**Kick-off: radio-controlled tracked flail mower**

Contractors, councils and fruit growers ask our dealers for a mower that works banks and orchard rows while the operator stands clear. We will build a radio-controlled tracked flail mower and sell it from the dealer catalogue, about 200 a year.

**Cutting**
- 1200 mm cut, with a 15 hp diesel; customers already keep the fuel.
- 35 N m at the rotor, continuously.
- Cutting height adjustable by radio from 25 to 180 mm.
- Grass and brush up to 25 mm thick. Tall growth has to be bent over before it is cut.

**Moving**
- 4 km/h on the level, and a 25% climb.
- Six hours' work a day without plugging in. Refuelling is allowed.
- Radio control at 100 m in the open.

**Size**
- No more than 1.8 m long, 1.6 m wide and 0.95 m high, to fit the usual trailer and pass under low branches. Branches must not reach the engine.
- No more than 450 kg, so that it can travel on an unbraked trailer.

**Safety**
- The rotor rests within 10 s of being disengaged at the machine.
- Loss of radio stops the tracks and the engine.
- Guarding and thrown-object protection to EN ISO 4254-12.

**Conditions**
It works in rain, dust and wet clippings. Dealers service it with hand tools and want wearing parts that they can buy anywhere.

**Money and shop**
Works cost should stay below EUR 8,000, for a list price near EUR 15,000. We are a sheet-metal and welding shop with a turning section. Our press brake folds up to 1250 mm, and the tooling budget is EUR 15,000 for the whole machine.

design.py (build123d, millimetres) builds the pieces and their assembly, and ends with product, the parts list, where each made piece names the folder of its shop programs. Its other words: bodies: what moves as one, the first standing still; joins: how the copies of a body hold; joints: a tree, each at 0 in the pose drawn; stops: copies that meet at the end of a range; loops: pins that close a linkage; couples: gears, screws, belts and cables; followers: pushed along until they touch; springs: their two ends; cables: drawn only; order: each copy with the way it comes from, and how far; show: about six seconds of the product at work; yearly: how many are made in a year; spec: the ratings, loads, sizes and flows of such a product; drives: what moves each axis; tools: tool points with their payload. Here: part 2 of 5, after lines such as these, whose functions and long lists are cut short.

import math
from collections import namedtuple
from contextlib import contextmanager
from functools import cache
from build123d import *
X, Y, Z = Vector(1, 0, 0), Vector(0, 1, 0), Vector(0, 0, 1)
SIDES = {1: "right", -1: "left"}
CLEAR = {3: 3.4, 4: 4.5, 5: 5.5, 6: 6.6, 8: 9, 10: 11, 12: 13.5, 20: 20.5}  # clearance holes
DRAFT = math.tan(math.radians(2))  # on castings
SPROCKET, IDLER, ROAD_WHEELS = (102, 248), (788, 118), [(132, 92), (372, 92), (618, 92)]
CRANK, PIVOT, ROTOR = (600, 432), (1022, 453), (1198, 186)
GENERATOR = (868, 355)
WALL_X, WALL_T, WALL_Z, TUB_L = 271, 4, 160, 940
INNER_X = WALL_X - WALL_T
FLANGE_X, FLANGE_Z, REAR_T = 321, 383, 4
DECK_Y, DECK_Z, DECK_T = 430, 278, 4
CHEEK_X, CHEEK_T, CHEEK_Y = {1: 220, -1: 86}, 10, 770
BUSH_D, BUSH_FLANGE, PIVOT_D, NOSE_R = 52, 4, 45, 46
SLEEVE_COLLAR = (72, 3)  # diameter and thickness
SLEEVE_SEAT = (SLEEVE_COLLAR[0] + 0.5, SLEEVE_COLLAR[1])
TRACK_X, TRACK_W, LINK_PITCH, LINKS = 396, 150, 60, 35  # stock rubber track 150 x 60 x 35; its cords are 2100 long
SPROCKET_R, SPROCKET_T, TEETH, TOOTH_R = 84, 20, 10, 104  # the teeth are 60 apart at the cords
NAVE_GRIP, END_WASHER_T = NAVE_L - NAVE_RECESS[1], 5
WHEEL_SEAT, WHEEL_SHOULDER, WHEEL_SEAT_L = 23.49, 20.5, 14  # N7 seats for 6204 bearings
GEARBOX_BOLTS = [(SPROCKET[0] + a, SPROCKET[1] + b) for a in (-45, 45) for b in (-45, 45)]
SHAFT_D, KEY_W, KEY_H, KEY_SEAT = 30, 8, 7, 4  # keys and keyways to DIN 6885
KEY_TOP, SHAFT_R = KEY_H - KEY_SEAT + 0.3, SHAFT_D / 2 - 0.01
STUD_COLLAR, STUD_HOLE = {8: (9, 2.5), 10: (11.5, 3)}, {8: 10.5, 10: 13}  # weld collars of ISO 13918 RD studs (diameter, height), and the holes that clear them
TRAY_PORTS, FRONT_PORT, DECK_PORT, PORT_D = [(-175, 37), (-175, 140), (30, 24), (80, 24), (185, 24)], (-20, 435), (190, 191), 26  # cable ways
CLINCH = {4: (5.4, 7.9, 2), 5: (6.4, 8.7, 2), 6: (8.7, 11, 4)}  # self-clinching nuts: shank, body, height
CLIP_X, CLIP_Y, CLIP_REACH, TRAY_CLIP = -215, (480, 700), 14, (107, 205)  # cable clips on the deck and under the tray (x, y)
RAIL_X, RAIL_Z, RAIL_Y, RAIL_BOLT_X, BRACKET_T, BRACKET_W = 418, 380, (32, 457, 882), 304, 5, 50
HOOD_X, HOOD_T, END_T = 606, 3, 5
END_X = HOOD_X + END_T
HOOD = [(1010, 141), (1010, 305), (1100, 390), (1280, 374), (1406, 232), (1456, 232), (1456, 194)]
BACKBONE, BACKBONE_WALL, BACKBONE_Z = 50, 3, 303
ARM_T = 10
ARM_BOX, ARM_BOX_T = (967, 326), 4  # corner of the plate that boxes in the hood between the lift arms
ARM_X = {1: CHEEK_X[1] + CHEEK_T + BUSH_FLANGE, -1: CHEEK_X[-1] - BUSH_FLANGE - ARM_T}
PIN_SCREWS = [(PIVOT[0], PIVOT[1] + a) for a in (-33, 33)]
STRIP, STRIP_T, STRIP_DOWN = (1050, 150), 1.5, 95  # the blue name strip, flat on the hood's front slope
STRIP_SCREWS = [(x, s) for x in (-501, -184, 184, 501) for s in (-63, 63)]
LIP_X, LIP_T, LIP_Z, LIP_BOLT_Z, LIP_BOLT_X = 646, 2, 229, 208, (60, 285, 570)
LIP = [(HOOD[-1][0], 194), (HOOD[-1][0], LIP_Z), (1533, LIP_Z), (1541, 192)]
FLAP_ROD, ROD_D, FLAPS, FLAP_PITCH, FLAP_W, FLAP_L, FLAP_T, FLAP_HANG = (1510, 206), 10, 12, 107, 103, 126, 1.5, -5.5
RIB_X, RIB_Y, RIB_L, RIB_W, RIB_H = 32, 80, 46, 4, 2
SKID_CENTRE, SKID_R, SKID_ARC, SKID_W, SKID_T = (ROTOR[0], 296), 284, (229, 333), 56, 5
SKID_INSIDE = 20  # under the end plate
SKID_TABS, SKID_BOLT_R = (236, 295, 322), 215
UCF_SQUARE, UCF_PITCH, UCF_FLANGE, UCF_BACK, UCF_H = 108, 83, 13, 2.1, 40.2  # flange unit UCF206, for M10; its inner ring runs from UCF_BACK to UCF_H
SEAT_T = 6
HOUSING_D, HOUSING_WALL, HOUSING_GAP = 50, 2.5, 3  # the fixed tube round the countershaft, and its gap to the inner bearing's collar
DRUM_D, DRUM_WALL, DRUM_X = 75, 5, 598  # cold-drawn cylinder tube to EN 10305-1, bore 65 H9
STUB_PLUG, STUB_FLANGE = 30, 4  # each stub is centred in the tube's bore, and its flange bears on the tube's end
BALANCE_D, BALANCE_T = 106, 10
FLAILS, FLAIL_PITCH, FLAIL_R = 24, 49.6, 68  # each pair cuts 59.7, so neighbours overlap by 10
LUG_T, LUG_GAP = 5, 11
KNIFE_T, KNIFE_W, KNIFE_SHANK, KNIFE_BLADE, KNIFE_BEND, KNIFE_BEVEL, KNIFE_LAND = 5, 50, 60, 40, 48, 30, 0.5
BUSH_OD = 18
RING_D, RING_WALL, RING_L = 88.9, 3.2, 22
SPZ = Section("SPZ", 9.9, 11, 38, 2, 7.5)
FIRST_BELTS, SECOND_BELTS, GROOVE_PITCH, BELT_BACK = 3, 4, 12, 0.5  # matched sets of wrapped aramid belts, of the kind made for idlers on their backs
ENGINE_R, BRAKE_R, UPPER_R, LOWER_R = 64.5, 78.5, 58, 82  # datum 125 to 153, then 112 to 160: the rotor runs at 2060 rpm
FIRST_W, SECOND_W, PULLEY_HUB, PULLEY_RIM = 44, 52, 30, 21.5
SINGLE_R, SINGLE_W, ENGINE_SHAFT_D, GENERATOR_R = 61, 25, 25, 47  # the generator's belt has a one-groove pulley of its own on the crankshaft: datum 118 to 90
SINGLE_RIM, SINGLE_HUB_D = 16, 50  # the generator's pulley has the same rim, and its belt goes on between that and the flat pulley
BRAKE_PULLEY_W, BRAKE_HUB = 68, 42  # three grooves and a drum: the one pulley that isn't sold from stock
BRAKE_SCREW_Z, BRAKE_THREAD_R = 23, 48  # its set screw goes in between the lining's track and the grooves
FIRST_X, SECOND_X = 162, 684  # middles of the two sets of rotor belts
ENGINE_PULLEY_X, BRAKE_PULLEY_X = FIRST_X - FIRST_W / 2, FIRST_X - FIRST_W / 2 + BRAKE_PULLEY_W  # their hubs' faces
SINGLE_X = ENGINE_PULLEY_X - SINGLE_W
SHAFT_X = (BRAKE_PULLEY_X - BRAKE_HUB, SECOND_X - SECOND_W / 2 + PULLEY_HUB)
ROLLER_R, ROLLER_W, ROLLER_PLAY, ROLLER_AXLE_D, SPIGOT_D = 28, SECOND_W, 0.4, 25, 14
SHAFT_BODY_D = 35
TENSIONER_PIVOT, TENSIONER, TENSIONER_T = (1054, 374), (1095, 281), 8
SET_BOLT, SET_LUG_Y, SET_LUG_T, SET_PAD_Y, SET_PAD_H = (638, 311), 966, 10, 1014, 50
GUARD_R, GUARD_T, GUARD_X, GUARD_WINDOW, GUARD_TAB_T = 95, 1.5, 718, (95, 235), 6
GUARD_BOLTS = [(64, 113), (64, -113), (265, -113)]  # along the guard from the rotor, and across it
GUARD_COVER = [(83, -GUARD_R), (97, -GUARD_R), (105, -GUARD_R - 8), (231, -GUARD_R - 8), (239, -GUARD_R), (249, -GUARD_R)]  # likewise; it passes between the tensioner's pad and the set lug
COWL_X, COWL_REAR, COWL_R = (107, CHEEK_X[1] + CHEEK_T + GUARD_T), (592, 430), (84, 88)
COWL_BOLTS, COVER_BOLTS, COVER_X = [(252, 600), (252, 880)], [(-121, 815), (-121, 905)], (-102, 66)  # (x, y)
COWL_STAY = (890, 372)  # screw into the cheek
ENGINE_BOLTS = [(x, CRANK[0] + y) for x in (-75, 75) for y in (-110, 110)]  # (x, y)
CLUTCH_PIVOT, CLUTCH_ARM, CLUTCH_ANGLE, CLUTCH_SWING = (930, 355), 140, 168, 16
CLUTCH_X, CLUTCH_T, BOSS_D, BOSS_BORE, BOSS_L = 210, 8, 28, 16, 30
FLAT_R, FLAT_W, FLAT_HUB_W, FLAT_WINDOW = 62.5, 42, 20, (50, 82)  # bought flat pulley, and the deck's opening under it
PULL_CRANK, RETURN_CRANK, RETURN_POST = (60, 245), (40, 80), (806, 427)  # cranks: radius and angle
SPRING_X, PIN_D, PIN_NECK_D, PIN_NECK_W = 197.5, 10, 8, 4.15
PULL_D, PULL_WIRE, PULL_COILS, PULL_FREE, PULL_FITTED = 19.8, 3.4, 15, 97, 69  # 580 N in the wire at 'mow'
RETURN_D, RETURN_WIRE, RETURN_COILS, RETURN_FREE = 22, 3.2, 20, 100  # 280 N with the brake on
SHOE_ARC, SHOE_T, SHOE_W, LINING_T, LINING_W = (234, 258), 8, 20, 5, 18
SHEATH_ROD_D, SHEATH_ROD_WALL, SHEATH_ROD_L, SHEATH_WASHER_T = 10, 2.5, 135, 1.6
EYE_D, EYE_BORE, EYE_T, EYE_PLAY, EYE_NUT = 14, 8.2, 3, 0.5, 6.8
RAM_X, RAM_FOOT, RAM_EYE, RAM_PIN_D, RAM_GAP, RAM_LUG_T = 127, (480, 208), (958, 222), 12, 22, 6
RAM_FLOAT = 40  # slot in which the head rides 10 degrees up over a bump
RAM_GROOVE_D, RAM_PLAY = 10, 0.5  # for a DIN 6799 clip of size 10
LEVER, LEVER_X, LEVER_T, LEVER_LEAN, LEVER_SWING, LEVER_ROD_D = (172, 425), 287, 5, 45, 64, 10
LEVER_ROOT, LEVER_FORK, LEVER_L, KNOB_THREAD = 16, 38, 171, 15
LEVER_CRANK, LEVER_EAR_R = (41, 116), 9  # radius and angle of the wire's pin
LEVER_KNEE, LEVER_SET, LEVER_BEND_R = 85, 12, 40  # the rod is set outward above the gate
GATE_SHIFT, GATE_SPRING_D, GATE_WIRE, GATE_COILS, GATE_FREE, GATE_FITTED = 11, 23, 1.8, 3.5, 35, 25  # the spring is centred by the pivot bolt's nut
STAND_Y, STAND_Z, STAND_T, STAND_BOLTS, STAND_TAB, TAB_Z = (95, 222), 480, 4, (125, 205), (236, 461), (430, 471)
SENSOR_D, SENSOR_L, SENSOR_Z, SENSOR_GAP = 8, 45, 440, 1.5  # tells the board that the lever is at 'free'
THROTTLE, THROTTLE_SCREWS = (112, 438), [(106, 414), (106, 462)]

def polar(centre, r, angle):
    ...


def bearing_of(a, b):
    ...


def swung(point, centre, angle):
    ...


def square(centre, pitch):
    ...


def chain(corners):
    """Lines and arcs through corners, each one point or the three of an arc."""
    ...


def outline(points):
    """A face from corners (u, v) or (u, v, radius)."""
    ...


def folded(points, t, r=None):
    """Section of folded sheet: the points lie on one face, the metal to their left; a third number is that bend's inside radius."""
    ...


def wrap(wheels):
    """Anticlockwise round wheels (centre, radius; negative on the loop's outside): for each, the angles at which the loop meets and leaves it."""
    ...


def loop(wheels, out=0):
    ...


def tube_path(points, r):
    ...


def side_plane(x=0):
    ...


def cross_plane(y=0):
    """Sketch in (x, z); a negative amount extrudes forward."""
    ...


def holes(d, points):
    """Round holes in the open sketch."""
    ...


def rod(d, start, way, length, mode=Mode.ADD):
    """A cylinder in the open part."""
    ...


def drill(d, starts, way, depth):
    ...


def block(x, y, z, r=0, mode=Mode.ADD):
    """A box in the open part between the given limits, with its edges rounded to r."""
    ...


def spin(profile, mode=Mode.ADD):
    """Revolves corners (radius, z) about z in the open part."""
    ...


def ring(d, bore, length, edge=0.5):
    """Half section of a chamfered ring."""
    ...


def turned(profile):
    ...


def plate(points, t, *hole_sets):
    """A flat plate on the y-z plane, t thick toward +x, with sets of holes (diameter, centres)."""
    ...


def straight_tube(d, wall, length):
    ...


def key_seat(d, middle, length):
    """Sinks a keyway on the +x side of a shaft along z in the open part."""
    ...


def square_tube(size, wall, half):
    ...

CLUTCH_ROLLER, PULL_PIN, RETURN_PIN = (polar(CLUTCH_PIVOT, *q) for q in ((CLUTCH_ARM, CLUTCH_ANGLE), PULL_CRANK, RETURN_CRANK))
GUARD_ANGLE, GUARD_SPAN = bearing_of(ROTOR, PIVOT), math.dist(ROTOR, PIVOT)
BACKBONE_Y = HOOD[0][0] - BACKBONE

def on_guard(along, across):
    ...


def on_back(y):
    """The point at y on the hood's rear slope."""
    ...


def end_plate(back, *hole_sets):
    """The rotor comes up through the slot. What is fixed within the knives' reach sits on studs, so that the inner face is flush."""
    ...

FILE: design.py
@cache
def make_end_plate_right():
    y, z = PIVOT
    return end_plate([(y + 100, 400), (y + 68, z + 70, 40), (y - 70, z + 70, 40), (y - 82, 335, 10), (BACKBONE_Y - 6, 315)],
                     (HOUSING_D - 2 * HOUSING_WALL, [PIVOT]), (CLEAR[10], [*square(PIVOT, UCF_PITCH), TENSIONER_PIVOT]))


@cache
def make_backbone():
    return square_tube((BACKBONE, BACKBONE), BACKBONE_WALL, HOOD_X)


def saddle(reach):
    """The edge of a plate that stands on the backbone and the hood's rear slope."""
    return [(BACKBONE_Y + 6, BACKBONE_Z), (HOOD[1][0] - 2, BACKBONE_Z), HOOD[1], on_back(reach)]


def lift_arm_plate():
    (y, z), half = PIVOT, UCF_SQUARE / 2 + 3
    return plate([*saddle(y + half), (y + half, z + half, 12), (y - half, z + half, 12)], ARM_T, (PIVOT_D, [PIVOT]), (10, square(PIVOT, UCF_PITCH)))


@cache
def make_lift_arm_right():
    with BuildPart() as p:
        add(lift_arm_plate())
        drill(SLEEVE_SEAT[0], [(ARM_T, *PIVOT)], -X, SLEEVE_SEAT[1])
    return p.part


@cache
def make_lift_arm_left():
    (y, z), half = PIVOT, 47
    return plate([*saddle(y + half + 10), (y + half, z + half, 42), (y - half, z + half, 42)], ARM_T, (PIVOT_D, [PIVOT]), (8, PIN_SCREWS))


@cache
def make_arm_box():
    """With the backbone and the hood's slope it makes a closed section, which takes the twist between the lift arms."""
    (y, z), t = ARM_BOX, ARM_BOX_T
    end = HOOD[1][0] + (z - t - HOOD[1][1]) / math.tan(math.radians(bearing_of(HOOD[1], HOOD[2])))
    with BuildPart() as p:
        extrude(Plane.YZ * folded([(end, z), (y, z), (y, BACKBONE_Z)], t), ARM_X[1] - ARM_X[-1] - ARM_T, dir=X)
    return p.part


@cache
def make_hood_gusset():
    y, z = on_back(1055)
    return plate([*saddle(y), (y - 4, z + 4), (BACKBONE_Y + 6, BACKBONE_Z + 6)], END_T)


@cache
def make_ram_lug():
    """The head's weight keeps the slot's front end on the actuator's pin."""
    (y, z), low, tail = RAM_EYE, BACKBONE_Z - BACKBONE, RAM_EYE[0] - RAM_FLOAT - 17
    with BuildPart() as p:
        with BuildSketch(Plane.YZ):
            add(outline([(tail, z - 17, 15), (y + 20, z - 17, 15), (HOOD[0][0] - 7, low - 10), (HOOD[0][0] - 7, low), (BACKBONE_Y + 2, low), (y - 12, z + 17, 10), (tail, z + 17, 15)]))
            with Locations((y - RAM_FLOAT / 2, z)):
                SlotCenterToCenter(RAM_FLOAT, RAM_PIN_D + 0.5, mode=Mode.SUBTRACT)
        extrude(amount=RAM_LUG_T)
    return p.part


@cache
def make_ram_pin():
    r, g, grip = RAM_PIN_D / 2, RAM_GROOVE_D / 2, RAM_GAP + 2 * RAM_LUG_T + RAM_PLAY
    return turned([(0, -4), (8.5, -4), (9, -3.5), (9, 0), (r, 0), (r, grip), (g, grip), (g, grip + 1.3), (r, grip + 1.3), (r, grip + 4), (r - 1, grip + 5), (0, grip + 5)])


@cache
def make_pivot_bush():
    """Pressed in to its flange, with its hole under the grease nipple."""
    r, b, f, top = BUSH_D / 2 + 0.04, PIVOT_D / 2 + 0.08, BUSH_FLANGE - 0.5, CHEEK_T
    with BuildPart() as p:
        spin([(b + 0.5, -f), (32, -f), (32, 0), (r, 0), (r, top - 0.8), (r - 0.4, top), (b + 0.5, top), (b, top - 0.5), (b, 0.5 - f)])
        drill(3, [(0, 0, top / 2)], X, r + 1)
    return p.part


PIVOT_GRIP, JOURNAL_R = ARM_T + BUSH_FLANGE + CHEEK_T, PIVOT_D / 2 - 0.02


@cache
def make_pivot_sleeve():
    """The countershaft runs through it. Its collar lies flush in the lift arm, under the flange unit's foot."""
    b, (d, t) = SHAFT_D / 2 + 2, SLEEVE_COLLAR
    return turned([(b, 0), (d / 2, 0), (d / 2, t), (JOURNAL_R, t), (JOURNAL_R, PIVOT_GRIP - 1), (JOURNAL_R - 1, PIVOT_GRIP), (b, PIVOT_GRIP)])


@cache
def make_pivot_pin():
    with BuildPart() as p:
        spin([(0, -6), (43.5, -6), (44, -5.5), (44, 0), (JOURNAL_R, 0), (JOURNAL_R, PIVOT_GRIP - 1), (JOURNAL_R - 1, PIVOT_GRIP), (0, PIVOT_GRIP)])
        drill(CLEAR[8], [(0, z - PIVOT[1], 0) for _, z in PIN_SCREWS], -Z, 6)
    return p.part


@cache
def make_bearing_plate():
    """Closes the rotor's slot."""
    return plate([(-68, 68, 16), (-68, -95, 10), (-30, -140, 10), (30, -140, 10), (68, -95, 10), (68, 68, 16)], SEAT_T, (42, [(0, 0)]), (STUD_HOLE[10], square((0, 0), UCF_PITCH)))


@cache
def make_wrap_ring():
    return straight_tube(RING_D, RING_WALL, RING_L)


@cache
def make_name_strip():
    with BuildPart() as p:
        with BuildSketch():
            RectangleRounded(*STRIP, 10)
            holes(CLEAR[6], STRIP_SCREWS)
        extrude(amount=STRIP_T)
    return p.part


def lip_half(s):
    # The lip is longer than the brake and is welded from two halves
    with BuildPart() as p:
        extrude(Plane.YZ * folded(LIP[::-1], LIP_T), LIP_X, dir=X * s)
        drill(CLEAR[8], [(s * x, LIP[0][0], LIP_BOLT_Z) for x in (*LIP_BOLT_X, END_X + 18)], Y, LIP_T)
    return p.part


@cache
def make_lip_right():
    return lip_half(1)


@cache
def make_lip_left():
    return lip_half(-1)


@cache
def make_lip_rib():
    rear, top, low = LIP[0][0] + LIP_T, LIP_Z - LIP_T, LIP[0][1]
    lean = (LIP[3][0] - LIP[2][0]) / (LIP[2][1] - LIP[3][1])
    front = LIP[2][0] - LIP_T * math.hypot(1, lean)
    return plate([(rear, low), (front + lean * (LIP_Z - low), low), (front + lean * LIP_T, top, LIP_T), (rear, top, LIP_T)], LIP_T, (ROD_D + 1, [FLAP_ROD]))


ROD_PIN_X, EYE_R, EYE_TURN = LIP_X + 2, ROD_D / 2 + 0.5, 270


@cache
def make_flap_rod():
    with BuildPart() as p:
        rod(ROD_D, (-ROD_PIN_X - 8, 0, 0), X, 2 * (ROD_PIN_X + 8))
        drill(3.2, [(s * ROD_PIN_X, -ROD_D, 0) for s in SIDES], Y, 2 * ROD_D)
    return p.part


@cache
def make_flap():
    """Hangs from its curled eye on the x axis; two ribs stiffen it."""
    back, face = EYE_R, EYE_R + FLAP_T
    with BuildPart() as p:
        with BuildSketch(cross_plane(back)):
            add(outline([(-FLAP_W / 2, 0), (-FLAP_W / 2, -FLAP_L, 6), (FLAP_W / 2, -FLAP_L, 6), (FLAP_W / 2, 0)]))
        extrude(amount=-FLAP_T)
        revolve(outline([(-FLAP_W / 2, back), (FLAP_W / 2, back), (FLAP_W / 2, face), (-FLAP_W / 2, face)]), Axis.X, EYE_TURN)
        for y, mode in ((face, Mode.ADD), (back, Mode.SUBTRACT)):
            for s in SIDES:
                for grow, h in ((RIB_H, 0), (0, RIB_H)):
                    with BuildSketch(cross_plane(y + h)):
                        with Locations((s * RIB_X, -RIB_Y)):
                            SlotOverall(RIB_L + 2 * grow, RIB_W + 2 * grow, rotation=90)
                loft(ruled=True, mode=mode)
    return p.part


def skid(s):
    a0, a1 = SKID_ARC
    knee = polar(SKID_CENTRE, SKID_R / math.cos(math.radians(a1 - a0) / 2), (a0 + a1) / 2)
    end, front = polar(SKID_CENTRE, SKID_R, a1), HOOD[-1][0]
    toe = polar(end, (front - end[0]) / math.cos(math.radians(a1 + 90)), a1 + 90)
    with BuildPart() as p:
        path = [polar(polar(SKID_CENTRE, SKID_R, a0), 8, a0 - 90), (*knee, SKID_R - SKID_T), toe, (front, LIP_Z - 3)]
        extrude(side_plane(-s * SKID_INSIDE) * folded(path, SKID_T, 1.2 * SKID_T), SKID_INSIDE + SKID_W, dir=X * s)
        block((0, -s * SKID_INSIDE), (front - SKID_T, front), (LIP[0][1] - 4, LIP_Z), mode=Mode.SUBTRACT)
        drill(CLEAR[8], [(s * 18, front, LIP_BOLT_Z)], -Y, SKID_T)
    return p.part


@cache
def make_skid_right():
    return skid(1)


@cache
def make_skid_left():
    return skid(-1)


@cache
def make_skid_tab():
    foot = math.sqrt((SKID_R - SKID_T) ** 2 - 15 ** 2) - SKID_BOLT_R
    return plate([(-15, -15, 15), (foot, -15), (foot, 15), (-15, 15, 15)], SKID_T, (STUD_HOLE[8], [(0, 0)]))


# ---- Rotor
@cache
def make_rotor_tube():
    with BuildPart() as p:
        add(straight_tube(DRUM_D, DRUM_WALL, 2 * DRUM_X))
        drill(4, [(0, 0, DRUM_X)], X, DRUM_D)  # vent
    return p.part


@cache
def make_balance_ring():
    """One at each end; metal is ground off it until the rotor runs to grade G16."""
    return straight_tube(BALANCE_D, (BALANCE_D - DRUM_D - 0.3) / 2, BALANCE_T)


STUB_SHOULDER = END_X + SEAT_T + 1 - DRUM_X  # 1.1 short of the bearing's inner ring


def stub_section(end):
    plug, flange, r, z = DRUM_D / 2 - DRUM_WALL - 0.03, DRUM_D / 2 - 1, SHAFT_R, end - DRUM_X
    return [(0, -STUB_PLUG), (plug - 1, -STUB_PLUG), (plug, 1 - STUB_PLUG), (plug, 0), (flange, 0), (flange, STUB_FLANGE), (19, STUB_FLANGE), (19, STUB_SHOULDER), (r, STUB_SHOULDER),
            (r, z - 1), (r - 1, z), (0, z)]


@cache
def make_rotor_stub_left():
    return turned(stub_section(END_X + SEAT_T + UCF_H + 2))


KEY_L, LONG_KEY_L, CRANK_KEY_L = 25, 36, 50
STUB_KEY = SHAFT_X[1] - PULLEY_HUB / 2 - DRUM_X


@cache
def make_rotor_stub_right():
    with BuildPart() as p:
        spin(stub_section(SHAFT_X[1]))
        key_seat(SHAFT_D, STUB_KEY, KEY_L)
    return p.part


@cache
def make_knife_lug():
    with BuildPart() as p:
        with BuildSketch(Plane.YZ):
            add(outline([(20, -18), (FLAIL_R + 18, -18, 18), (FLAIL_R + 18, 18, 18), (20, 18)]))
            holes(DRUM_D, [(0, 0)])
            holes(10.5, [(FLAIL_R, 0)])
        extrude(amount=LUG_T)
    return p.part


@cache
def make_knife_bush():
    return turned(ring(BUSH_OD, 10.2, LUG_GAP))


KNIFE_PLANE = Plane((0, 0, 0), x_dir=X.rotate(Axis.Y, KNIFE_BEND), z_dir=Z.rotate(Axis.Y, KNIFE_BEND))
KNIFE_RADIUS, BEVEL_FROM = 2.5 * KNIFE_T, 8


@cache
def make_knife():
    """Half of a Y: the blade lies along +x, the shank rises behind it. Both edges are bevelled, so that it can be turned round."""
    half, top = KNIFE_W / 2, KNIFE_SHANK + KNIFE_W / 2
    run = (KNIFE_T - KNIFE_LAND) / math.tan(math.radians(KNIFE_BEVEL))
    with BuildPart() as p:
        extrude(Plane.XZ * folded([polar((0, 0), top, 180 - KNIFE_BEND), (0, 0), (KNIFE_BLADE, 0)], KNIFE_T, KNIFE_RADIUS), half, both=True)
        with BuildSketch(KNIFE_PLANE):
            with Locations((-KNIFE_SHANK, 0)):
                Rectangle(KNIFE_W, 2 * KNIFE_W, align=(Align.MAX, Align.CENTER))
                Circle(half, mode=Mode.SUBTRACT)
                Circle(BUSH_OD / 2 + 0.3)
        extrude(amount=KNIFE_T, mode=Mode.SUBTRACT)
        drill(10, [(KNIFE_BLADE, 0, 0)], Z, KNIFE_T)
        back = (KNIFE_T - KNIFE_LAND) / math.tan(math.radians(KNIFE_BEND))  # the tip is ground parallel to the end plates
        extrude(Plane.XZ * outline([(KNIFE_BLADE, KNIFE_LAND), (KNIFE_BLADE, KNIFE_T), (KNIFE_BLADE - back, KNIFE_T)]), half, both=True, mode=Mode.SUBTRACT)
        for s in SIDES:
            extrude(side_plane(BEVEL_FROM) * outline([(s * half, KNIFE_LAND), (s * half, KNIFE_T), (s * (half - run), KNIFE_T)]), KNIFE_BLADE, dir=X, mode=Mode.SUBTRACT)
    return p.part


# ---- Belt drives
def belt_set(belts, middle):
    """The middles of a set's belts, or of their grooves."""
    return [middle + (k - (belts - 1) / 2) * GROOVE_PITCH for k in range(belts)]


FIRST_GROOVES, SECOND_GROOVES = belt_set(FIRST_BELTS, FIRST_W / 2), belt_set(SECOND_BELTS, SECOND_W / 2)
BRAKE_GROOVES = belt_set(FIRST_BELTS, BRAKE_PULLEY_W - FIRST_W / 2)
# Radius, width, length of the hub, bore, section and grooves
STOCK_PULLEYS = {"Single pulley": (SINGLE_R, SINGLE_W, SINGLE_W, ENGINE_SHAFT_D, SPZ, [SINGLE_RIM / 2]),
                 "Engine pulley": (ENGINE_R, FIRST_W, PULLEY_HUB, ENGINE_SHAFT_D, SPZ, FIRST_GROOVES),
                 "Pulley": (UPPER_R, SECOND_W, PULLEY_HUB, SHAFT_D, SPZ, SECOND_GROOVES),
                 "Rotor pulley": (LOWER_R, SECOND_W, PULLEY_HUB, SHAFT_D, SPZ, SECOND_GROOVES)}

# Size and place of the set screw that bears on each pulley's key; in an SPZ groove it is M5, whose hole lies under the belt
SET_SCREWS = {"Single pulley": (5, SINGLE_RIM / 2), "Engine pulley": (5, FIRST_GROOVES[0]), "Pulley": (5, SECOND_GROOVES[1]), "Rotor pulley": (5, SECOND_GROOVES[1]), "Brake pulley": (6, BRAKE_SCREW_Z)}


def flank(section):
    return math.tan(math.radians(section.angle / 2))


def vee(section, r, z, depth=None):
    depth, top = depth or section.depth, section.width / 2
    floor = top - depth * flank(section)
    return [(r, z - top), (r - depth, z - floor), (r - depth, z + floor), (r, z + top)]


def cup(r, width, hub, cast=0):
    """The cast recess in a pulley's outer face."""
    return [(r - PULLEY_RIM + DRAFT * cast, width + cast), (r - PULLEY_RIM - DRAFT * (width - hub), hub, 4)]


def pulley(r, width, hub, bore, section, grooves, screw_d, screw_z):
    b = bore / 2
    with BuildPart() as p:
        spin([(b, 0.5), (b + 0.5, 0), (r - 0.5, 0), (r, 0.5), *(q for z in grooves for q in vee(section, r, z)), (r, width - 0.5), (r - 0.5, width), *(cup(r, width, hub) if hub < width else []), (b, hub)])
        block((0, b + KEY_TOP), (-KEY_W / 2, KEY_W / 2), (0, hub), mode=Mode.SUBTRACT)
        drill(screw_d, [(b, 0, screw_z)], X, r)
    return p.part


def stock_pulley(name):
    return pulley(*STOCK_PULLEYS[name], *SET_SCREWS[name])


@cache
def make_pulley():
    return stock_pulley("Pulley")


@cache
def make_rotor_pulley():
    return stock_pulley("Rotor pulley")


@cache
def make_brake_pulley():
    with BuildPart() as p:
        add(pulley(BRAKE_R, BRAKE_PULLEY_W, BRAKE_HUB, SHAFT_D, SPZ, BRAKE_GROOVES, *SET_SCREWS["Brake pulley"]))
        drill(CLEAR[6], [(BRAKE_THREAD_R, 0, BRAKE_SCREW_Z)], X, BRAKE_R)
    return p.part


@cache
def make_engine_pulley():
    return stock_pulley("Engine pulley")


@cache
def make_single_pulley():
    """Its hub stands out beyond the rim, and spaces the three-groove pulley."""
    hub = SINGLE_HUB_D / 2
    with BuildPart() as p:
        add(stock_pulley("Single pulley"))
        spin([(hub, SINGLE_RIM), (SINGLE_R, SINGLE_RIM), (SINGLE_R, SINGLE_W), (hub, SINGLE_W)], Mode.SUBTRACT)
    return p.part


SHAFT_L = SHAFT_X[1] - SHAFT_X[0]
SHAFT_KEYS = {BRAKE_HUB / 2: LONG_KEY_L, SHAFT_L - PULLEY_HUB / 2: KEY_L}  # middle and length
SHAFT_BODY = (ARM_X[1] + ARM_T + UCF_H + 1 - SHAFT_X[0], END_X + 1 - SHAFT_X[0])


@cache
def make_countershaft():
    r, body, (a, b) = SHAFT_R, SHAFT_BODY_D / 2, SHAFT_BODY
    with BuildPart() as p:
        spin([(0, 0), (r - 1, 0), (r, 1), (r, a), (body - 1, a), (body, a + 1), (body, b - 1), (body - 1, b), (r, b), (r, SHAFT_L - 1), (r - 1, SHAFT_L), (0, SHAFT_L)])
        for z, length in SHAFT_KEYS.items():
            key_seat(SHAFT_D, z, length)
    return p.part


HOUSING_X = (ARM_X[1] + ARM_T + UCF_H + HOUSING_GAP, HOOD_X - SEAT_T / 3)


@cache
def make_shaft_housing():
    """Stands still round the countershaft from bearing to bearing, and keeps hands and long grass off it."""
    return straight_tube(HOUSING_D, HOUSING_WALL, HOUSING_X[1] - HOUSING_X[0])


@cache
def make_housing_flange():
    """The outer bearing's four bolts hold it to the end plate."""
    with BuildPart() as p:
        with BuildSketch():
            RectangleRounded(UCF_SQUARE + 6, UCF_SQUARE + 6, 12)
            Circle(HOUSING_D / 2 + 0.2, mode=Mode.SUBTRACT)
            holes(CLEAR[10], square((0, 0), UCF_PITCH))
        extrude(amount=SEAT_T)
    return p.part


@cache
def make_belt_roller():
    seat, shoulder, r, w = WHEEL_SEAT, 21, ROLLER_R, ROLLER_W  # seats for 6005 bearings
    half = [(shoulder, 12), (seat, 12), (seat, 0.5), (seat + 0.5, 0), (r - 1, 0), (r, 1)]
    return turned(half + [(q[0], w - q[1]) for q in half[::-1]])


CIRCLIP_BORE, CIRCLIP_T, CIRCLIP_GROOVE = 23.9, 1.2, 1.3  # DIN 471, 25


TENSIONER_STAND = SECOND_X - ROLLER_W / 2 - END_X - TENSIONER_T


@cache
def make_tensioner_axle():
    """Its spigot stands in the arm's hole; it is welded there and round the collar."""
    stand = TENSIONER_STAND
    spigot, r, g, z = SPIGOT_D / 2, ROLLER_AXLE_D / 2, CIRCLIP_BORE / 2, stand + ROLLER_W + ROLLER_PLAY
    top = z + CIRCLIP_GROOVE + 3
    return turned([(0, -6), (spigot - 0.5, -6), (spigot, -5.5), (spigot, 0), (15.5, 0), (15.5, stand), (r, stand), (r, z), (g, z), (g, z + CIRCLIP_GROOVE), (r, z + CIRCLIP_GROOVE), (r, top - 1),
                   (r - 1, top), (0, top)])


CLUTCH_BACK, ARM_PLAY = CLUTCH_X + CLUTCH_T, 0.5
SHOE_CENTRE = swung(PIVOT, CLUTCH_PIVOT, -CLUTCH_SWING)  # comes on to the countershaft's axis as the arm drops
SHOE_ENDS = [a - CLUTCH_SWING for a in SHOE_ARC]


@cache
def make_clutch_arm():
    """Carries the flat pulley behind its pivot, the brake shoe ahead of it, and a crank each for the wire and the return spring."""
    shoe = [polar(SHOE_CENTRE, BRAKE_R + LINING_T + SHOE_T / 2, a) for a in SHOE_ENDS]
    hub = (CLUTCH_PIVOT, 23)
    with BuildPart() as p:
        with BuildSketch(Plane.YZ):
            for ends in ([(CLUTCH_ROLLER, 20)], [(PULL_PIN, 12)], [(RETURN_PIN, 12)], [(q, 10) for q in shoe[::-1]]):
                add(Face(loop([hub, *ends])))
            holes(BOSS_D + 0.3, [CLUTCH_PIVOT])
            holes(ROLLER_AXLE_D + 0.3, [CLUTCH_ROLLER])
            holes(PIN_D + 0.3, [RETURN_PIN])
            holes(8, [PULL_PIN])
        extrude(amount=CLUTCH_T)
    return p.part


@cache
def make_clutch_boss():
    return turned(ring(BOSS_D, BOSS_BORE, BOSS_L))


@cache
def make_clutch_axle():
    return turned(ring(ROLLER_AXLE_D, 12, CLUTCH_BACK - FIRST_X - FLAT_HUB_W / 2))


@cache
def make_clutch_bush():
    stand, r = CHEEK_X[1] - CLUTCH_BACK, BOSS_BORE / 2 - 0.06
    top = stand + BOSS_L + ARM_PLAY
    return turned([(5.25, 0), (12, 0), (12, stand), (r, stand), (r, top - 0.5), (r - 0.5, top), (5.25, top)])


def spring_pin(reach):
    """A spring's hook lies in its neck, so far from its foot."""
    r, neck, low, high = PIN_D / 2, PIN_NECK_D / 2, reach - PIN_NECK_W / 2, reach + PIN_NECK_W / 2
    return turned([(0, 0), (r, 0), (r, low), (neck, low), (neck, high), (r, high), (r, high + 3), (r - 0.5, high + 3.5), (0, high + 3.5)])


@cache
def make_spring_pin():
    return spring_pin(CLUTCH_BACK - SPRING_X)


@cache
def make_spring_post():
    return spring_pin(CHEEK_X[1] + CHEEK_T - SPRING_X)


def shoe_arc(r, t, width):
    """A piece of ring about z, from the x axis on."""
    with BuildPart() as p:
        revolve(Plane.XZ * outline([(r, 0), (r + t, 0), (r + t, width), (r, width)]), Axis.Z, SHOE_ARC[1] - SHOE_ARC[0])
    return p.part


@cache
def make_brake_shoe():
    return shoe_arc(BRAKE_R + LINING_T, SHOE_T, SHOE_W)


@cache
def make_brake_lining():
    return shoe_arc(BRAKE_R, LINING_T, LINING_W)


RETURN_FITTED = math.dist(RETURN_PIN, RETURN_POST) + PIN_NECK_D + RETURN_WIRE


@cache
def make_return_spring():
    """A tube from crown to crown of its hooks, open where the pins pass through them."""
    seat = (PIN_NECK_D + RETURN_WIRE) / 2
    with BuildPart() as p:
        add(straight_tube(RETURN_D, RETURN_WIRE, RETURN_FITTED))
        drill(PIN_D + 0.1, [(0, -RETURN_D, z) for z in (seat, RETURN_FITTED - seat)], Y, 2 * RETURN_D)
    return p.part


@cache
def make_clutch_spring():
    """On the sheath's rod: squeezed 28 at 'mow', and 1 at 'free'."""
    return straight_tube(PULL_D, PULL_WIRE, PULL_FITTED)


SHEATH_TAP = 24


@cache
def make_sheath_rod():
    """The wire runs through it, and the sheath's adjuster screws into its rear end."""
    with BuildPart() as p:
        add(straight_tube(SHEATH_ROD_D, SHEATH_ROD_WALL, SHEATH_ROD_L))
        drill(6, [(0, 0, 0)], Z, SHEATH_TAP)
    return p.part


@cache
def make_tensioner_arm():
    t, rear, z = TENSIONER_T, SET_PAD_Y + 2.5 * TENSIONER_T + 2, SET_BOLT[1]
    top, low, front = TENSIONER_PIVOT[1] + 16, TENSIONER[1] - 20, TENSIONER[0] + 20
    with BuildPart() as p:
        add(plate([(rear, low, 14), (front, low, 18), (front, low + 40, 18), (TENSIONER_PIVOT[0] + 14, top, 14), (rear, top, 14)], t, (CLEAR[10], [TENSIONER_PIVOT]), (SPIGOT_D + 0.3, [TENSIONER])))
        extrude(Pos(0, 0, z - SET_PAD_H / 2) * folded([(0, rear + 1), (0, SET_PAD_Y), (48, SET_PAD_Y)], t, 1.5 * t), SET_PAD_H, dir=Z)
    return p.part


@cache
def make_set_lug():
    x = SET_BOLT[0] - END_X
    return plate([(0, -14), (x + 14, -14, 5), (x + 14, 14, 5), (0, 14)], SET_LUG_T, (10, [(x, 0)]))


def band(wheels, start, end, width):
    """A strip round two wheels, from a point before the first to one after the second; start and end are functions that give these for each face."""
    outer, inner = [start(0)], [start(GUARD_T)]
    for centre, r, a0, a1 in wheels:
        for side, less in ((outer, 0), (inner, GUARD_T)):
            side.append(tuple(Vector(*polar(centre, r - less, a)) for a in (a0, (a0 + a1) / 2, a1)))
    corners = outer + [end(0), end(GUARD_T)] + [c[::-1] for c in inner[::-1]]
    with BuildPart() as p:
        extrude(Plane.YZ * Face(Wire(chain(corners + corners[:1]))), width, dir=X)
    return p.part


def tangent(centre, r, angle, length):
    """For band(): the end of a straight that leaves a wheel at that angle."""
    return lambda less: (Vector(*polar(polar(centre, r - less, angle), length, angle + 90)),)


@cache
def make_belt_guard_band():
    """Open at the back, where the tensioner stands; the cover goes over that gap."""
    a = GUARD_ANGLE + 90
    return band([(ROTOR, GUARD_R, a, a + 180), (PIVOT, GUARD_R, a + 180, a + 360)], tangent(ROTOR, GUARD_R, a, -GUARD_WINDOW[0]), tangent(PIVOT, GUARD_R, a, GUARD_SPAN - GUARD_WINDOW[1]),
                GUARD_X - GUARD_T - END_X - GUARD_TAB_T)


@cache
def make_belt_guard_face():
    with BuildPart() as p:
        with BuildSketch(Plane.YZ):
            with Locations(on_guard(GUARD_SPAN / 2, 0)):
                SlotCenterToCenter(GUARD_SPAN, 2 * GUARD_R, rotation=GUARD_ANGLE)
            low = GUARD_COVER[2][1] - GUARD_T
            add(outline([on_guard(*q) for q in ((90, -90), (104.5, low), (231.5, low), (246, -90))]))  # closes the cover's end
            for along, across, length in [(0, 0, 140)] + [(a, b, 62) for a in (-39, 39) for b in (-30, 30)]:
                with Locations(on_guard(GUARD_SPAN / 2 + along, across)):
                    Rectangle(length, 9, rotation=GUARD_ANGLE, mode=Mode.SUBTRACT)
            for centre in (ROTOR, PIVOT):
                SlotArc(Edge.make_three_point_arc(*(polar(centre, 67, a) for a in (55, 155, 255))), 7, mode=Mode.SUBTRACT)
        extrude(amount=GUARD_T)
    return p.part


@cache
def make_belt_guard_cover():
    """Closes the band's gap behind the tensioner. Its slot is open toward the end plate, so that the guard comes off over the set bolt."""
    x, z = SET_BOLT[0] - END_X - GUARD_TAB_T, SET_BOLT[1]
    with BuildPart() as p:
        extrude(Plane.YZ * folded([on_guard(*q) for q in GUARD_COVER], GUARD_T), GUARD_X - GUARD_T - END_X - GUARD_TAB_T, dir=X)
        block((-1, x + 7), (SET_LUG_Y + SET_LUG_T, SET_PAD_Y), (z - 7, z + 7), mode=Mode.SUBTRACT)
    return p.part


@cache
def make_guard_tab():
    reach = GUARD_BOLTS[0][1] - GUARD_R + 6
    return plate([(-reach, -13), (13, -13, 12), (13, 13, 12), (-reach, 13)], GUARD_TAB_T, (STUD_HOLE[8], [(0, 0)]))


COWL_TOP = wrap([(PIVOT, COWL_R[1]), (COWL_REAR, COWL_R[0])])[0][1] % 360


@cache
def make_cowl_band():
    """Covers the first belts from above."""
    return band([(PIVOT, COWL_R[1], -15, COWL_TOP), (COWL_REAR, COWL_R[0], COWL_TOP, 200)], tangent(PIVOT, COWL_R[1], -15, -10), tangent(COWL_REAR, COWL_R[0], 200, 30), COWL_X[1] - GUARD_T - COWL_X[0])


def foot(way, y0, y1, bolts, x):
    """A flange on the deck at the foot of an upright sheet whose face is at x = 0, in the open part."""
    points = [(-way * GUARD_T, DECK_Z + 12), (-way * GUARD_T, DECK_Z), (way * 30, DECK_Z)]
    extrude(cross_plane(y0) * folded(points[::way], GUARD_T), y1 - y0, dir=Y)
    drill(CLEAR[6], [(bx - x, by, DECK_Z) for bx, by in bolts], Z, GUARD_T)


@cache
def make_cowl_face():
    y0, y1, low = 575, 925, DECK_Z + 10
    with BuildPart() as p:
        with BuildSketch(side_plane(-GUARD_T)):
            add(Face(loop([(PIVOT, COWL_R[1]), (COWL_REAR, COWL_R[0])])))
            add(outline([(y0, low), (y1, low), (y1, 400), (y0, 400)]))
            add(outline([(y1, low), (y1 + 250, low), (y1 + 250, 560), (y1 + 100, 560), (y1 + 12, 470), (y1, 440)]), mode=Mode.SUBTRACT)
            holes(CLEAR[8], [COWL_STAY])
        extrude(amount=GUARD_T)
        foot(1, y0, y1, COWL_BOLTS, COWL_X[1])
    return p.part


COVER = [(1020, 348), (955, 432, 60), (788, 432, 40), (788, 330)]


@cache
def make_generator_cover():
    with BuildPart() as p:
        extrude(Plane.YZ * folded(COVER, GUARD_T), COVER_X[1] - COVER_X[0] - GUARD_T, dir=X)
    return p.part


@cache
def make_generator_cover_end():
    y0, y1, low = COVER[-1][0], 928, DECK_Z + 10
    with BuildPart() as p:
        extrude(Plane.YZ * outline([COVER[0], *((y, z, r + GUARD_T) for y, z, r in COVER[1:3]), (y0, low), (y1, low), (y1, 335)]), GUARD_T, dir=X)
        foot(-1, y0, y1, COVER_BOLTS, COVER_X[0])
    return p.part


# ---- Clutch lever
LEVER_MID, LEVER_WIRE_X = LEVER_X + LEVER_T / 2, LEVER_X - (EYE_T + EYE_PLAY) / 2
LEVER_PIN, FREE_PIN = polar((0, 0), *LEVER_CRANK), polar((0, 0), LEVER_CRANK[0], LEVER_CRANK[1] - LEVER_SWING)
LEVER_FLAG = swung((FREE_PIN[0], SENSOR_Z - LEVER[1] - SENSOR_D / 2), (0, 0), LEVER_SWING)  # at 'free' the edge from here to the pin faces the sensor


def gate_notch(lean):
    """Where the rod passes the stand's top, from and to y, when it leans forward by that angle."""
    a = math.radians(lean)
    middles = [LEVER[0] + (z - LEVER[1]) * math.tan(a) for z in (STAND_Z, STAND_Z - STAND_T)]
    return min(middles) - LEVER_ROD_D / 2 / math.cos(a), max(middles) + LEVER_ROD_D / 2 / math.cos(a)


@cache
def make_lever_stand():
    """Its top is a gate, with a notch for 'mow' at the rear and one for 'free' at the front, and a lane between them."""
    t, x, (y0, y1), (tab_y, tab_z), top = STAND_T, FLANGE_X, STAND_Y, STAND_TAB, (STAND_Z - STAND_T, STAND_Z)
    mow, free, lane = gate_notch(-LEVER_LEAN), gate_notch(LEVER_SWING - LEVER_LEAN), LEVER_MID + GATE_SHIFT + LEVER_ROD_D / 2
    with BuildPart() as p:
        extrude(cross_plane(y0) * folded([(x - 36, FLANGE_Z), (x, FLANGE_Z), (x, STAND_Z), (WALL_X + 4, STAND_Z)], t), y1 - y0, dir=Y)
        block((WALL_X + 4, x - 2 * t - 2), (y0 - 20, y1 + 16), top)
        extrude(Pos(0, 0, TAB_Z[0]) * folded([(x, y1 - 1), (x, tab_y), (WALL_X + 4, tab_y)], t), TAB_Z[1] - TAB_Z[0], dir=Z)
        block((lane - LEVER_ROD_D - 1, lane), (mow[0], free[1]), top, mode=Mode.SUBTRACT)
        for notch in ((mow[0], mow[1] + 1), (free[0] - 1, free[1])):
            block((LEVER_MID - LEVER_ROD_D / 2 - 1, lane), notch, top, mode=Mode.SUBTRACT)
        drill(CLEAR[6], [(LEVER_WIRE_X, tab_y, tab_z)], -Y, t)
        drill(SENSOR_D + 0.5, [(LEVER_MID, tab_y, SENSOR_Z)], -Y, t)
        drill(10.5, [(x, *LEVER)], -X, t)
        drill(CLEAR[5], [(x, *q) for q in THROTTLE_SCREWS], -X, t)
        drill(CLEAR[8], [(RAIL_BOLT_X, b, FLANGE_Z) for b in STAND_BOLTS], Z, t)
    return p.part


@cache
def make_lever_plate():
    """The rod is welded into its fork, and its ear draws the wire as it is pulled back to 'mow'. Its wide hole lets it lean out of the gate's notches."""
    with BuildPart() as p:
        with BuildSketch(Plane.YZ):
            add(Face(loop([((0, 0), 16), (LEVER_FLAG, LEVER_EAR_R), (LEVER_PIN, LEVER_EAR_R)])))
            Rectangle(LEVER_FORK, 24, rotation=90 + LEVER_LEAN, align=(Align.MIN, Align.CENTER))
            with Locations(polar((0, 0), LEVER_ROOT, 90 + LEVER_LEAN)):
                Rectangle(LEVER_FORK, LEVER_ROD_D + 0.2, rotation=90 + LEVER_LEAN, align=(Align.MIN, Align.CENTER), mode=Mode.SUBTRACT)
            holes(CLEAR[10], [(0, 0)])
            holes(8, [LEVER_PIN])
        extrude(amount=LEVER_T)
    return p.part


KNOB_WAY = Z.rotate(Axis.Y, LEVER_SET)
LEVER_PATH = [Vector(), Z * LEVER_KNEE, Z * LEVER_KNEE + KNOB_WAY * (LEVER_L - LEVER_KNEE)]


@cache
def make_lever_rod():
    with BuildPart() as p:
        with BuildSketch():
            Circle(LEVER_ROD_D / 2)
        sweep(path=tube_path(LEVER_PATH, LEVER_BEND_R))
    return p.part


@cache
def make_gate_spring():
    return straight_tube(GATE_SPRING_D, GATE_WIRE, GATE_FITTED)


# ---- Standard parts
ACROSS = {4: 7, 6: 10, 8: 13, 10: 16, 12: 18, 20: 30, 22: 27}
HEAD_H = {6: 4, 8: 5.3, 10: 6.4, 12: 7.5, 20: 12.5}
WASHER_T = {8: 1.6, 10: 2}
NUT_H = {4: (3.2, 5), 6: (5.2, 7), 8: (6.8, 9.2), 10: (8.4, 11.4), 12: (10.8, 14.4), 20: (18, 24), 22: (5, 5)}  # plain, and with its nylon ring


def hexagon(d, height):
    r = ACROSS[d] / 2
    with BuildSketch() as flats:
        RegularPolygon(r, 6, major_radius=False)
    extrude(flats.sketch, height)
    spin([(r, height), (1.3 * r, height - 0.24 * r), (1.3 * r, height)], Mode.SUBTRACT)


def shank(d, length):
    spin([(0, 0), (d / 2, 0), (d / 2, 0.5 - length), (d / 2 - 0.5, -length), (0, -length)])


def hex_socket(across, top, depth):
    with BuildSketch(Plane.XY.offset(top)) as socket:
        RegularPolygon(across / 2, 6, major_radius=False)
    extrude(socket.sketch, -depth, mode=Mode.SUBTRACT)


@cache
def hex_bolt(d, length):
    with BuildPart() as p:
        hexagon(d, HEAD_H[d])
        shank(d, length)
    return p.part


@cache
def nut(d, locking=False):
    plain, full = NUT_H[d]
    with BuildPart() as p:
        hexagon(d, plain)
        if locking:
            spin([(0, plain), (0.47 * ACROSS[d], plain), (0.4 * ACROSS[d], full), (0, full)])
        drill(d, [(0, 0, 0)], Z, full)
    return p.part


@cache
def thin_nut(d):
    with BuildPart() as p:
        hexagon(d, d / 2)
        drill(d, [(0, 0, 0)], Z, d / 2)
    return p.part


@cache
def weld_stud(d, length):
    collar, height = STUD_COLLAR[d]
    with BuildPart() as p:
        shank(d, length)
        rod(collar, (0, 0, 0), -Z, height)
    return p.part


STUD_L = ARM_T + 30


@cache
def make_stud():
    with BuildPart() as p:
        shank(10, STUD_L)
    return p.part


@cache
def make_grease_nipple():
    with BuildPart() as p:
        hexagon(4, 3)
        spin([(0, 3), (2, 3), (2, 6), (3.25, 7.5), (2.2, 10), (0, 10)])
        shank(6, 5)
    return p.part


ADJUSTER_HEAD, ADJUSTER_L, ADJUSTER_OUT = 12, 30, 10


@cache
def make_cable_adjuster():
    """The Bowden sheath sits in its head."""
    with BuildPart() as p:
        hexagon(6, ADJUSTER_HEAD)
        shank(6, ADJUSTER_L)
        drill(6.2, [(0, 0, ADJUSTER_HEAD)], -Z, 9)
        drill(2.6, [(0, 0, ADJUSTER_HEAD)], -Z, ADJUSTER_HEAD + ADJUSTER_L)
    return p.part


@cache
def make_cable_eye():
    return washer(EYE_BORE, EYE_D, EYE_T)


@cache
def cap_screw(d, length):
    head, key = {4: (7, 3), 5: (8.5, 4), 6: (10, 5), 8: (13, 6)}[d]
    with BuildPart() as p:
        spin([(0, 0), (head / 2, 0), (head / 2, 0.9 * d), (0.45 * head, d), (0, d)])
        shank(d, length)
        hex_socket(key, d, 0.55 * d)
    return p.part


@cache
def button_screw(d, length):
    head, height, key = {3: (5.7, 1.65, 2), 4: (7.6, 2.2, 2.5), 6: (10.5, 3.3, 4)}[d]
    with BuildPart() as p:
        spin([(0, 0), (head / 2, 0), (head / 2, 0.15 * height), (0.42 * head, 0.55 * height), (0.24 * head, height), (0, height)])
        shank(d, length)
        hex_socket(key, height, 0.6 * height)
    return p.part


@cache
def set_screw(d, length):
    with BuildPart() as p:
        shank(d, length)
        hex_socket(d / 2, 0, d / 2)
    return p.part


@cache
def washer(bore, d, t):
    return straight_tube(d, (d - bore) / 2, t)


@cache
def clinch_nut(d):
    stem, body, height = CLINCH[d]
    return turned([(d / 2, -0.9), (stem / 2, -0.9), (stem / 2, 0), (body / 2, 0), (body / 2, height), (d / 2, height)])


@cache
def make_cable_clip():
    """About its screw, with the cable along y."""
    with BuildPart() as p:
        with BuildSketch(Plane.XZ):
            add(outline([(-6, 0), (CLIP_REACH, 0), (CLIP_REACH, 2), (-6, 2)]))
            with Locations((CLIP_REACH, 6)):
                Circle(6)
                Circle(4.5, mode=Mode.SUBTRACT)
        extrude(amount=6, both=True)
        drill(CLEAR[6], [(0, 0, 0)], Z, 2)
    return p.part


@cache
def key(length):
    with BuildPart() as p:
        with BuildSketch(Plane((0, 0, 0), x_dir=Z, z_dir=X)):
            SlotOverall(length, KEY_W)
        extrude(amount=KEY_H)
    return p.part


SQUARE_KEY_L, SQUARE_KEY_Z = 36, -1.3


@cache
def make_square_key():
    with BuildPart() as p:
        block((0, KEY_H), (-KEY_W / 2, KEY_W / 2), (0, SQUARE_KEY_L))
    return p.part


@cache
def make_circlip():
    with BuildPart() as p:
        add(washer(CIRCLIP_BORE, 30, CIRCLIP_T))
        block((0, 15), (-1.5, 1.5), (0, CIRCLIP_T), mode=Mode.SUBTRACT)
    return p.part


@cache
def make_e_clip():
    with BuildPart() as p:
        add(washer(10, 20, 1.2))
        block((0, 10), (-4.2, 4.2), (0, 1.2), mode=Mode.SUBTRACT)
    return p.part


@cache
def make_spring_cotter():
    """Its straight leg goes through the rod along y, and its waved leg closes round it."""
    wire = 1.25
    apex = (0, (ROD_D / 2 + wire) / math.cos(math.radians(30)))
    corners = [(12, 0), (-32, 0), (-32, 13), (-18, 13), polar(apex, 9, 210), apex, polar(apex, 9, 330), (13, 7)]
    with BuildPart() as p:
        sweep(Face(Wire.make_circle(wire, Plane((0, *corners[0]), z_dir=Y))), tube_path([(0, *q) for q in corners], 4))
    return p.part


@cache
def grommet(t):
    # The membrane that closes round the cables isn't drawn
    r = PORT_D / 2
    return turned([(r - 3, -2), (r, -2), (r + 1, 0), (r, 0), (r, t), (r + 3, t), (r + 3, t + 2), (r - 3, t + 2)])


CAP_R = 29


@cache
def make_flange_unit():
    with BuildPart() as p:
        with BuildSketch():
            RectangleRounded(UCF_SQUARE, UCF_SQUARE, 13)
            holes(12, square((0, 0), UCF_PITCH))
        extrude(amount=UCF_FLANGE)
        spin([(0, UCF_FLANGE), (41, UCF_FLANGE), (38, 30, 4), (0, 30)])
        rod(7, (0, 36, 21), Y, 14)  # grease nipple
        spin([(0, 0), (32, 0), (32, 4), (23, 4), (23, 10), (28, 10), (28, 24), (CAP_R + 0.6, 24), (CAP_R + 0.6, 28), (CAP_R, 28), (CAP_R, 30), (0, 30)], Mode.SUBTRACT)
    return p.part


INSERT_SCREW_Z, INSERT_R = UCF_H - 5, 20


@cache
def make_flange_insert():
    b = SHAFT_D / 2
    with BuildPart() as p:
        spin([(b, UCF_BACK), (INSERT_R, UCF_BACK), (INSERT_R, 10.05), (27.95, 10.05), (27.95, 23.95), (INSERT_R, 23.95), (INSERT_R, UCF_H), (b, UCF_H)])
        drill(6, [(0, 0, INSERT_SCREW_Z)], X, INSERT_R + 1)
    return p.part


@cache
def make_bearing_cap():
    """Its rim snaps into the flange unit."""
    return turned([(CAP_R - 1.2, 25.5), (CAP_R - 0.2, 25.5), (CAP_R + 0.5, 27.9), (CAP_R, 27.9), (CAP_R, 30), (32, 30), (31, 47, 4), (0, 47), (0, 45.5), (CAP_R - 1.2, 45.5, 1)])


# ---- Bought units
def belt(kind, wheels):
    section = [*vee(kind, 0, 0, kind.belt), (BELT_BACK, kind.width / 2), (BELT_BACK, -kind.width / 2)]
    arcs = wrap(wheels)
    with BuildPart() as p:
        for k, ((centre, r), (a0, a1)) in enumerate(zip(wheels, arcs)):
            after, r_after = wheels[(k + 1) % len(wheels)]
            face = Pos(*polar(centre, r, a1)) * Rot(0, 0, a1) * (Plane.XZ * outline(section))
            revolve(face, Axis((*centre, 0), Z * (-1 if r > 0 else 1)), abs(a1 - a0))
            run = Vector(*polar(after, r_after, a1)) - Vector(*polar(centre, r, a1))
            extrude(face, run.length, dir=run.normalized())
    return p.part


@cache
def make_first_belt():
    return belt(SPZ, [(CRANK, ENGINE_R), (CLUTCH_ROLLER, -FLAT_R - BELT_BACK), (PIVOT, BRAKE_R)])


@cache
def make_second_belt():
    return belt(SPZ, [(PIVOT, UPPER_R), (TENSIONER, -ROLLER_R - BELT_BACK), (ROTOR, LOWER_R)])


@cache
def make_generator_belt():
    return belt(SPZ, [(CRANK, SINGLE_R), (GENERATOR, GENERATOR_R)])


@cache
def make_flat_pulley():
    """Two pressed halves, riveted round a sealed bearing."""
    r, w = FLAT_R, FLAT_W / 2
    half = [(15.05, 7), (22, 7), (22, 1.5), (r - 1.5, 1.5), (r - 1.5, w), (r, w)]
    return turned(half + [(q[0], -q[1]) for q in half[::-1]])


@cache
def make_flat_pulley_hub():
    half = [(6.1, FLAT_HUB_W / 2), (17, FLAT_HUB_W / 2), (17, 7.05), (15, 7.05)]
    return turned(half + [(q[0], -q[1]) for q in half[::-1]])


SPROCKET_Z = TRACK_X - SPROCKET_T / 2 - INNER_X  # from the gearbox's face to the shaft's shoulder
NOSE_L = SPROCKET_Z - 12


@cache
def make_track_motor():
    # Right-angle gearbox with its nose along z, and motor and brake along x
    with BuildPart() as p:
        block((-68, 80), (-66, 66), (-110, 0), 8)
        spin([(0, 0), (35, 0), (35, NOSE_L - 3), (32, NOSE_L), (0, NOSE_L)])
        block((80, 92), (-56, 56), (-114, -4), 5)
        rod(104, (92, 0, -59), X, 150)
        rod(88, (242, 0, -59), X, 48)
        rod(22, (215, 0, -105), -Z, 20)  # plug for phases, Hall sensors and brake
        spin([(0, -60), (20.05, -60), (20.05, -20), (26, -20), (26, 0), (20.05, 0), (20.05, NOSE_L), (0, NOSE_L)], Mode.SUBTRACT)
        drill(10, [(y - SPROCKET[0], z - SPROCKET[1], 0) for y, z in GEARBOX_BOLTS], -Z, 22)
    return p.part


@cache
def make_track_motor_shaft():
    end = SPROCKET_Z + NAVE_GRIP - 1
    with BuildPart() as p:
        spin([(0, -59.9), (20, -59.9), (20, -19.95), (25.95, -19.95), (25.95, -0.05), (20, -0.05), (20, SPROCKET_Z), (SHAFT_R, SPROCKET_Z), (SHAFT_R, end - 0.5), (SHAFT_D / 2 - 0.5, end), (0, end)])
        block((SHAFT_D / 2 - KEY_SEAT, SHAFT_D), (-KEY_W / 2, KEY_W / 2), (SPROCKET_Z + SQUARE_KEY_Z, end), mode=Mode.SUBTRACT)
        drill(12, [(0, 0, end)], -Z, 28)
    return p.part


# The engine is drawn about the middle of its crankshaft.
ENGINE_FOOT, CRANK_END = DECK_Z - CRANK[1], ENGINE_PULLEY_X + PULLEY_HUB - 1
AIR, MUFFLER, STARTER = (-238, 8), (-164, 233), (-141, 60)  # the air cleaner's is (x, y)

DIPSTICK, DIPSTICK_WAY, DIPSTICK_L = Vector(75, -135, -80), Vector(0, -1, 0.7).normalized(), 32
DECOMPRESSOR, SOLENOID_STUD = Vector(50, 22, 312), Vector(46, STARTER[0] - 44, STARTER[1] + 54)


@cache
def make_engine():
    with BuildPart() as p:
        block((-92, 92), (-130, 130), (ENGINE_FOOT, ENGINE_FOOT + 26))
        case = [(-112, -135, 10), (150, -135, 30), (162, 30, 40), (120, 84, 20), (-75, 84, 30), (-150, -20, 60), (-150, -85, 20)]
        extrude(side_plane(-95) * outline(case), 195, dir=X)
        for q in ((-138, -60), (-128, -12), (-92, 38), (-55, 72), (20, 74), (100, 72), (148, 20), (142, -110), (-100, -120)):
            rod(13, (100, *q), X, 3)  # bolts of the side cover
        rod(70, (100, 0, 0), X, 10)
        rod(18, DIPSTICK, DIPSTICK_WAY, DIPSTICK_L)
        block((-55, 55), (-55, 55), (84, 236))
        for k in range(11):
            block((-72, 72), (-68, 68), (96 + 13 * k, 100 + 13 * k))
        block((-20, 78), (-82, 20), (104, 178), 4)  # air baffle
        with BuildSketch(side_plane(78)):
            with Locations((-24, 141)):
                RectangleRounded(74, 66, 6)
                RectangleRounded(66, 58, 3, mode=Mode.SUBTRACT)
        extrude(amount=1.5)  # its bead
        rod(14, (78, -18, 135), X, 5)
        for q in ((30, 242), (-10, 198)):
            rod(14, (60, *q), X, 28)  # nuts of the exhaust flange
        block((-68, 68), (-66, 74), (232, 262), 6)
        block((-52, 58), (-6, 80), (258, 300), 12)  # rocker cover
        rod(20, (20, -36, 258), Z, 34)  # injector
        for x in (-22, 28):
            rod(14, (x, 42, 300), Z, 7)  # bolts of the rocker cover
        rod(16, (58, 12, 288), X, 5)  # decompression lever
        rod(6, DECOMPRESSOR, -Z, 17)
        sweep(Face(Wire.make_circle(3, Plane((20, -36, 290)))), tube_path([(20, -36, 290), (20, -36, 322), (86, -20, 290), (86, 42, 280), (86, 98, 80)], 12))
        block((-60, 60), (74, 100), (236, 246))  # the tank's brackets
        block((-60, 60), (100, 150), (84, 128))
        extrude(side_plane(10) * outline([(68, 250), (68, 278), (110, 314, 8), (128, 314, 6), (128, 296), (95, 296), (95, 250)]), 34, dir=X)
        block((-72, -16), (-86, -68), (128, 160), 3)  # the muffler's bracket
        for x in (-58, -30):
            rod(13, (x, -86, 141), -Y, 5)
        drill(10, [(x, y - CRANK[0], ENGINE_FOOT) for x, y in ENGINE_BOLTS], Z, 22)
        drill(35.1, [(-80, 0, 0)], X, 190)
        drill(60.1, [(-30, 0, 0)], X, 60)
    return p.part


@cache
def make_decompression_knob():
    with BuildPart() as p:
        add(turned([(0, 0), (6, 0), (8, 20, 4), (0, 20)]).moved(Pos(DECOMPRESSOR)))
    return p.part


@cache
def make_dipstick():
    with BuildPart() as p:
        rod(22, DIPSTICK + DIPSTICK_WAY * DIPSTICK_L, DIPSTICK_WAY, 6)
        add(Plane(DIPSTICK + DIPSTICK_WAY * (DIPSTICK_L + 6), x_dir=X, z_dir=DIPSTICK_WAY) * Solid.make_box(22, 6, 12, Plane((-11, -3, 0))))
    return p.part


@cache
def make_terminal_boot():
    with BuildPart() as p:
        rod(18, SOLENOID_STUD, X, 8)
        rod(13, SOLENOID_STUD + X * 7, Vector(0, -0.3, -1), 30)
    return p.part


@cache
def make_crankshaft():
    r, shoulder = ENGINE_SHAFT_D / 2 - 0.01, SINGLE_X
    with BuildPart() as p:
        spin([(0, -79.9), (17.5, -79.9), (17.5, -29.95), (30, -29.95), (30, 29.95), (17.5, 29.95), (17.5, shoulder), (r, shoulder), (r, CRANK_END - 1), (r - 1, CRANK_END), (0, CRANK_END)])
        drill(12, [(0, 0, CRANK_END)], -Z, 28)
        key_seat(ENGINE_SHAFT_D, (shoulder + CRANK_END) / 2, CRANK_KEY_L)
    return p.part


SCROLL, SCROLL_X, SCROLL_EDGE = [((6, 0), 140), ((-12, 10), 146)], (-95, -105, -176), 40  # the scroll widens round the flywheel; its back, its flange and its face
SCROLL_FLANGE, SCROLL_SCREWS = [((6, 0), 149), ((-24, 26), 165)], [(-134, 125), (-128, -98), (122, -100), (122, 100)]


@cache
def make_fan_housing():
    """A round-shouldered scroll with a duct up to the cylinder, a bulge over the starter's pinion, and the recoil starter on its face."""
    back, flange, face = SCROLL_X
    with BuildPart() as p:
        extrude(side_plane(back) * Face(loop(SCROLL)), back - face, dir=-X)
        fillet(p.faces().sort_by(Axis.X)[0].edges(), SCROLL_EDGE)
        extrude(side_plane(back) * Face(loop(SCROLL_FLANGE)), back - flange, dir=-X)
        duct = extrude(side_plane(back) * outline([(-100, 100, 30), (88, 100, 30), (66, 220, 30), (-66, 220, 30)]), 62, dir=-X, mode=Mode.PRIVATE)
        add(duct.fillet(24, duct.faces().sort_by(Axis.X)[0].edges()))
        bulge = extrude(side_plane(back) * Face(loop([(STARTER, 46), ((-70, 20), 76)])), 74, dir=-X, mode=Mode.PRIVATE)
        add(bulge.fillet(36, bulge.faces().sort_by(Axis.X)[0].edges()))
        for q in SCROLL_SCREWS:
            rod(22, (back, *q), -X, back - flange + 1.5)
            rod(13, (flange, *q), -X, 8)
        drum = [(-150, 0), (-150, 112), (-180, 110, 3), (-180, 100), (-237, 94, 10), (-238, 54), (-240, 52), (-240, 47), (-238.5, 46), (-239.5, 0)]
        revolve(outline(drum), Axis.X)  # recoil starter
        add([Rot(a, 0, 0) * Solid.make_box(15, 14, 4.5, Plane((x, 88, -2.25))) for a in range(60, 300, 7) for x in (-221, -202)], mode=Mode.SUBTRACT)
        rod(26, (-212, 80, 10), Vector(0, 1, 0.6), 40)
    return p.part
